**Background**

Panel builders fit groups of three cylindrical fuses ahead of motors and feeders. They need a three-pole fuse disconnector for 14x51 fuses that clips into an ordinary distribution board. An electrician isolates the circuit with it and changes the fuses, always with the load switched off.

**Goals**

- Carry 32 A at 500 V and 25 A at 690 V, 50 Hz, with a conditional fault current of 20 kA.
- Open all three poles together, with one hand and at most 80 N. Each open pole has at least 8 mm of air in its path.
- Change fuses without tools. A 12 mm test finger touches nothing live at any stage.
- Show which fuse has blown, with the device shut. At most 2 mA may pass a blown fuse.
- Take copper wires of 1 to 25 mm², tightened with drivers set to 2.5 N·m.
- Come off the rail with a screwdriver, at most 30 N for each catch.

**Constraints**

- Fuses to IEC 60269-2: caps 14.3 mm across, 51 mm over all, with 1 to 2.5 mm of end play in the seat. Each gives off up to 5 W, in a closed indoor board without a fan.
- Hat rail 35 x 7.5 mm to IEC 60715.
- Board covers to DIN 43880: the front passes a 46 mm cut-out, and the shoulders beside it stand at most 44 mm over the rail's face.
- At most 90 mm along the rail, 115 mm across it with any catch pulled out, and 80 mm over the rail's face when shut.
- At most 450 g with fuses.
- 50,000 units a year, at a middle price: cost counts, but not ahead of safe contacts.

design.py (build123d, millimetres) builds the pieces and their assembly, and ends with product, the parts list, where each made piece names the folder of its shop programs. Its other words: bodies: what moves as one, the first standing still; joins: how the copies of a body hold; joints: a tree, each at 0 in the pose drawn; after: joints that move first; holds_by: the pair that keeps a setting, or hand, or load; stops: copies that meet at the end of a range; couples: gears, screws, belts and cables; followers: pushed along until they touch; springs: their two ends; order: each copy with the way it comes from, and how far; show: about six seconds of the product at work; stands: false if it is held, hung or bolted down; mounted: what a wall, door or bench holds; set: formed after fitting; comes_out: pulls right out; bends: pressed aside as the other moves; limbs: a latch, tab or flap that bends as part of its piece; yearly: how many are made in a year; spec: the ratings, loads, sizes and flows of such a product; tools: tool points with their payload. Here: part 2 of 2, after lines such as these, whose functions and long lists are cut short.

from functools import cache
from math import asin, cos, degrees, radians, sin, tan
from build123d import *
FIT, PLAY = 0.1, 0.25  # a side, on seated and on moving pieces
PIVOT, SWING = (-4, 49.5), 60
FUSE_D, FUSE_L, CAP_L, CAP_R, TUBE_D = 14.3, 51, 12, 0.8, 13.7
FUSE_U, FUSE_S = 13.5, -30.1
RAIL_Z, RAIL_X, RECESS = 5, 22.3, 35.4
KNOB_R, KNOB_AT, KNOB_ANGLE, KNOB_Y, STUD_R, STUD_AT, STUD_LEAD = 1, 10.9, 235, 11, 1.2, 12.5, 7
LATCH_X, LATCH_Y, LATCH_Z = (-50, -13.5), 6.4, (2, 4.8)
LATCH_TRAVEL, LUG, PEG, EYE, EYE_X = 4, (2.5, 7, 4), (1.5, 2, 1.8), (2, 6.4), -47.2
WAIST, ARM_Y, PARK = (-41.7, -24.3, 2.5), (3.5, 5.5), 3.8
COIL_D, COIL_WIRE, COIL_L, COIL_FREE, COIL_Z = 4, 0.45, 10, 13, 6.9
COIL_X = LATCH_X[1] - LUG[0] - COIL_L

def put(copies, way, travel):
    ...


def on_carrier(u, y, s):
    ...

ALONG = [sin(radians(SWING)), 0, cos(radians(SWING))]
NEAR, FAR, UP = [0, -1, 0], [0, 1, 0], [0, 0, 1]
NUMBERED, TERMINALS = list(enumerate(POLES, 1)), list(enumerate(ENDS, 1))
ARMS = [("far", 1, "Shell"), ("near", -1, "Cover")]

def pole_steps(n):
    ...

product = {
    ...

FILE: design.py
    "limbs": [
        *[{"name": f"detent {n}", "of": f"Carrier-{n}", "box": [[-8, -KNOB_Y - 1, -17], [0.3, KNOB_Y + 1, -7.5]],
           "at": on_carrier(0.3, y, -15), "axis": FAR, "range": [0, 4.5]} for n, y in NUMBERED],
        *[{"name": f"{name} arm {n}", "of": f"Rail latch-{n}", "at": [WAIST[0], y + side * sum(ARM_Y) / 2, sum(LATCH_Z) / 2],
           "box": [[WAIST[0] + FIT, side * 5 - 2, 1], [WAIST[1] - 0.5, side * 5 + 2, RAIL_Z]], "axis": [0, 0, -side], "range": [0, 3]}
          for n, y in NUMBERED for name, side, _ in ARMS],
    ],
    "followers": [
        *[{"joint": f"detent {n}", "between": [f"detent {n}", f"Shell-{n}"], "toward": -1} for n, _ in NUMBERED],
        *[{"joint": f"{name} arm {n}", "between": [f"{name} arm {n}", f"{half}-{n}"], "toward": -1} for n, _ in NUMBERED for name, _, half in ARMS],
    ],
    "bends": [[f"{piece}-{n}", f"Fuse-{n}"] for n, _ in NUMBERED for piece in ("Upper contact", "Lower contact", "Short leaf", "Long leaf")],
    "joins": [
        *[[f"Rivet-{4 * n - k}", f"{half}-{n}", "stake"] for n, _ in NUMBERED for k in range(4) for half in ("Shell", "Cover")],
        *[[f"Pole connector-{3 * n - k}", half, "snap"] for n in (1, 2) for k in range(3) for half in (f"Shell-{n}", f"Cover-{n + 1}")],
        *[join for n, _ in NUMBERED for join in (
            [f"Backing spring-{2 * n - 1}", f"Upper contact-{n}", "clamp"], [f"Backing spring-{2 * n}", f"Lower contact-{n}", "clamp"],
            [f"Short leaf-{n}", f"Indicator board-{n}", "solder"], [f"Long leaf-{n}", f"Indicator board-{n}", "solder"],
            [f"Indicator lid-{n}", f"Carrier-{n}", "weld"], [f"Lens-{n}", f"Carrier-{n}", "snap"], ["Link pin-1", f"Carrier-{n}", "press"])],
    ],
    "springs": [{"copy": f"Latch spring-{n}", "from": ["housing", [COIL_X, y, COIL_Z]], "to": [f"latch {n}", [COIL_X + COIL_L, y, COIL_Z]]}
                for n, y in NUMBERED],
    "order": [
        *[step for n, _ in NUMBERED for step in pole_steps(n)],
        {"put": ["@pole 1"]},
        *[step for n in (1, 2) for step in (put([f"Pole connector-{3 * n - k}" for k in range(3)], FAR, 15), put([f"@pole {n + 1}"], FAR, 20))],
        put(["Link pin-1"], FAR, 85),
    ],
    "show": [
        *[{"move": {f"latch {n}": LATCH_TRAVEL}, "seconds": 0.2} for n, _ in NUMBERED],
        {"move": {f"latch {n}": 0 for n, _ in NUMBERED}, "seconds": 0.2},
        {"move": {f"screw {k}": 360 for k, _ in TERMINALS}, "seconds": 1},
        {"move": {"handle": SWING}, "seconds": 1},
        {"move": {f"fuse {n}": FUSE_L for n, _ in NUMBERED}, "seconds": 1},
        {"move": {f"fuse {n}": 0 for n, _ in NUMBERED}, "seconds": 1},
        {"move": {"handle": 0}, "seconds": 1},
        {"light": True, "seconds": 1},
    ],
    "stands": False,
    "mounted": [f"{half}-{n}" for n, _ in NUMBERED for half in ("Shell", "Cover")],
    "spec": {
        "mates": [["Shell-2", "DIN foot"], ["Upper contact-2", "holder 14x51", on_carrier(FUSE_U, 0, FUSE_S + FUSE_L / 2), ALONG],
                  ["Fuse-2", "fuse 14x51"]],
        "swap": {"pull": UP, "grip": "Fuse-2", "release": "handle", "live": False, "tools": False},
        "volts": 500, "amps": 32, "hz": 50, "ka": 20, "watts_lost": 15, "ip": 20,  # also 25 A at 690 V
        "grams": 390,  # with three fuses
        "loads": [{"joint": "handle", "newtons": 80}, {"joint": "screw 1", "newton_metres": 2.5}],
    },
}
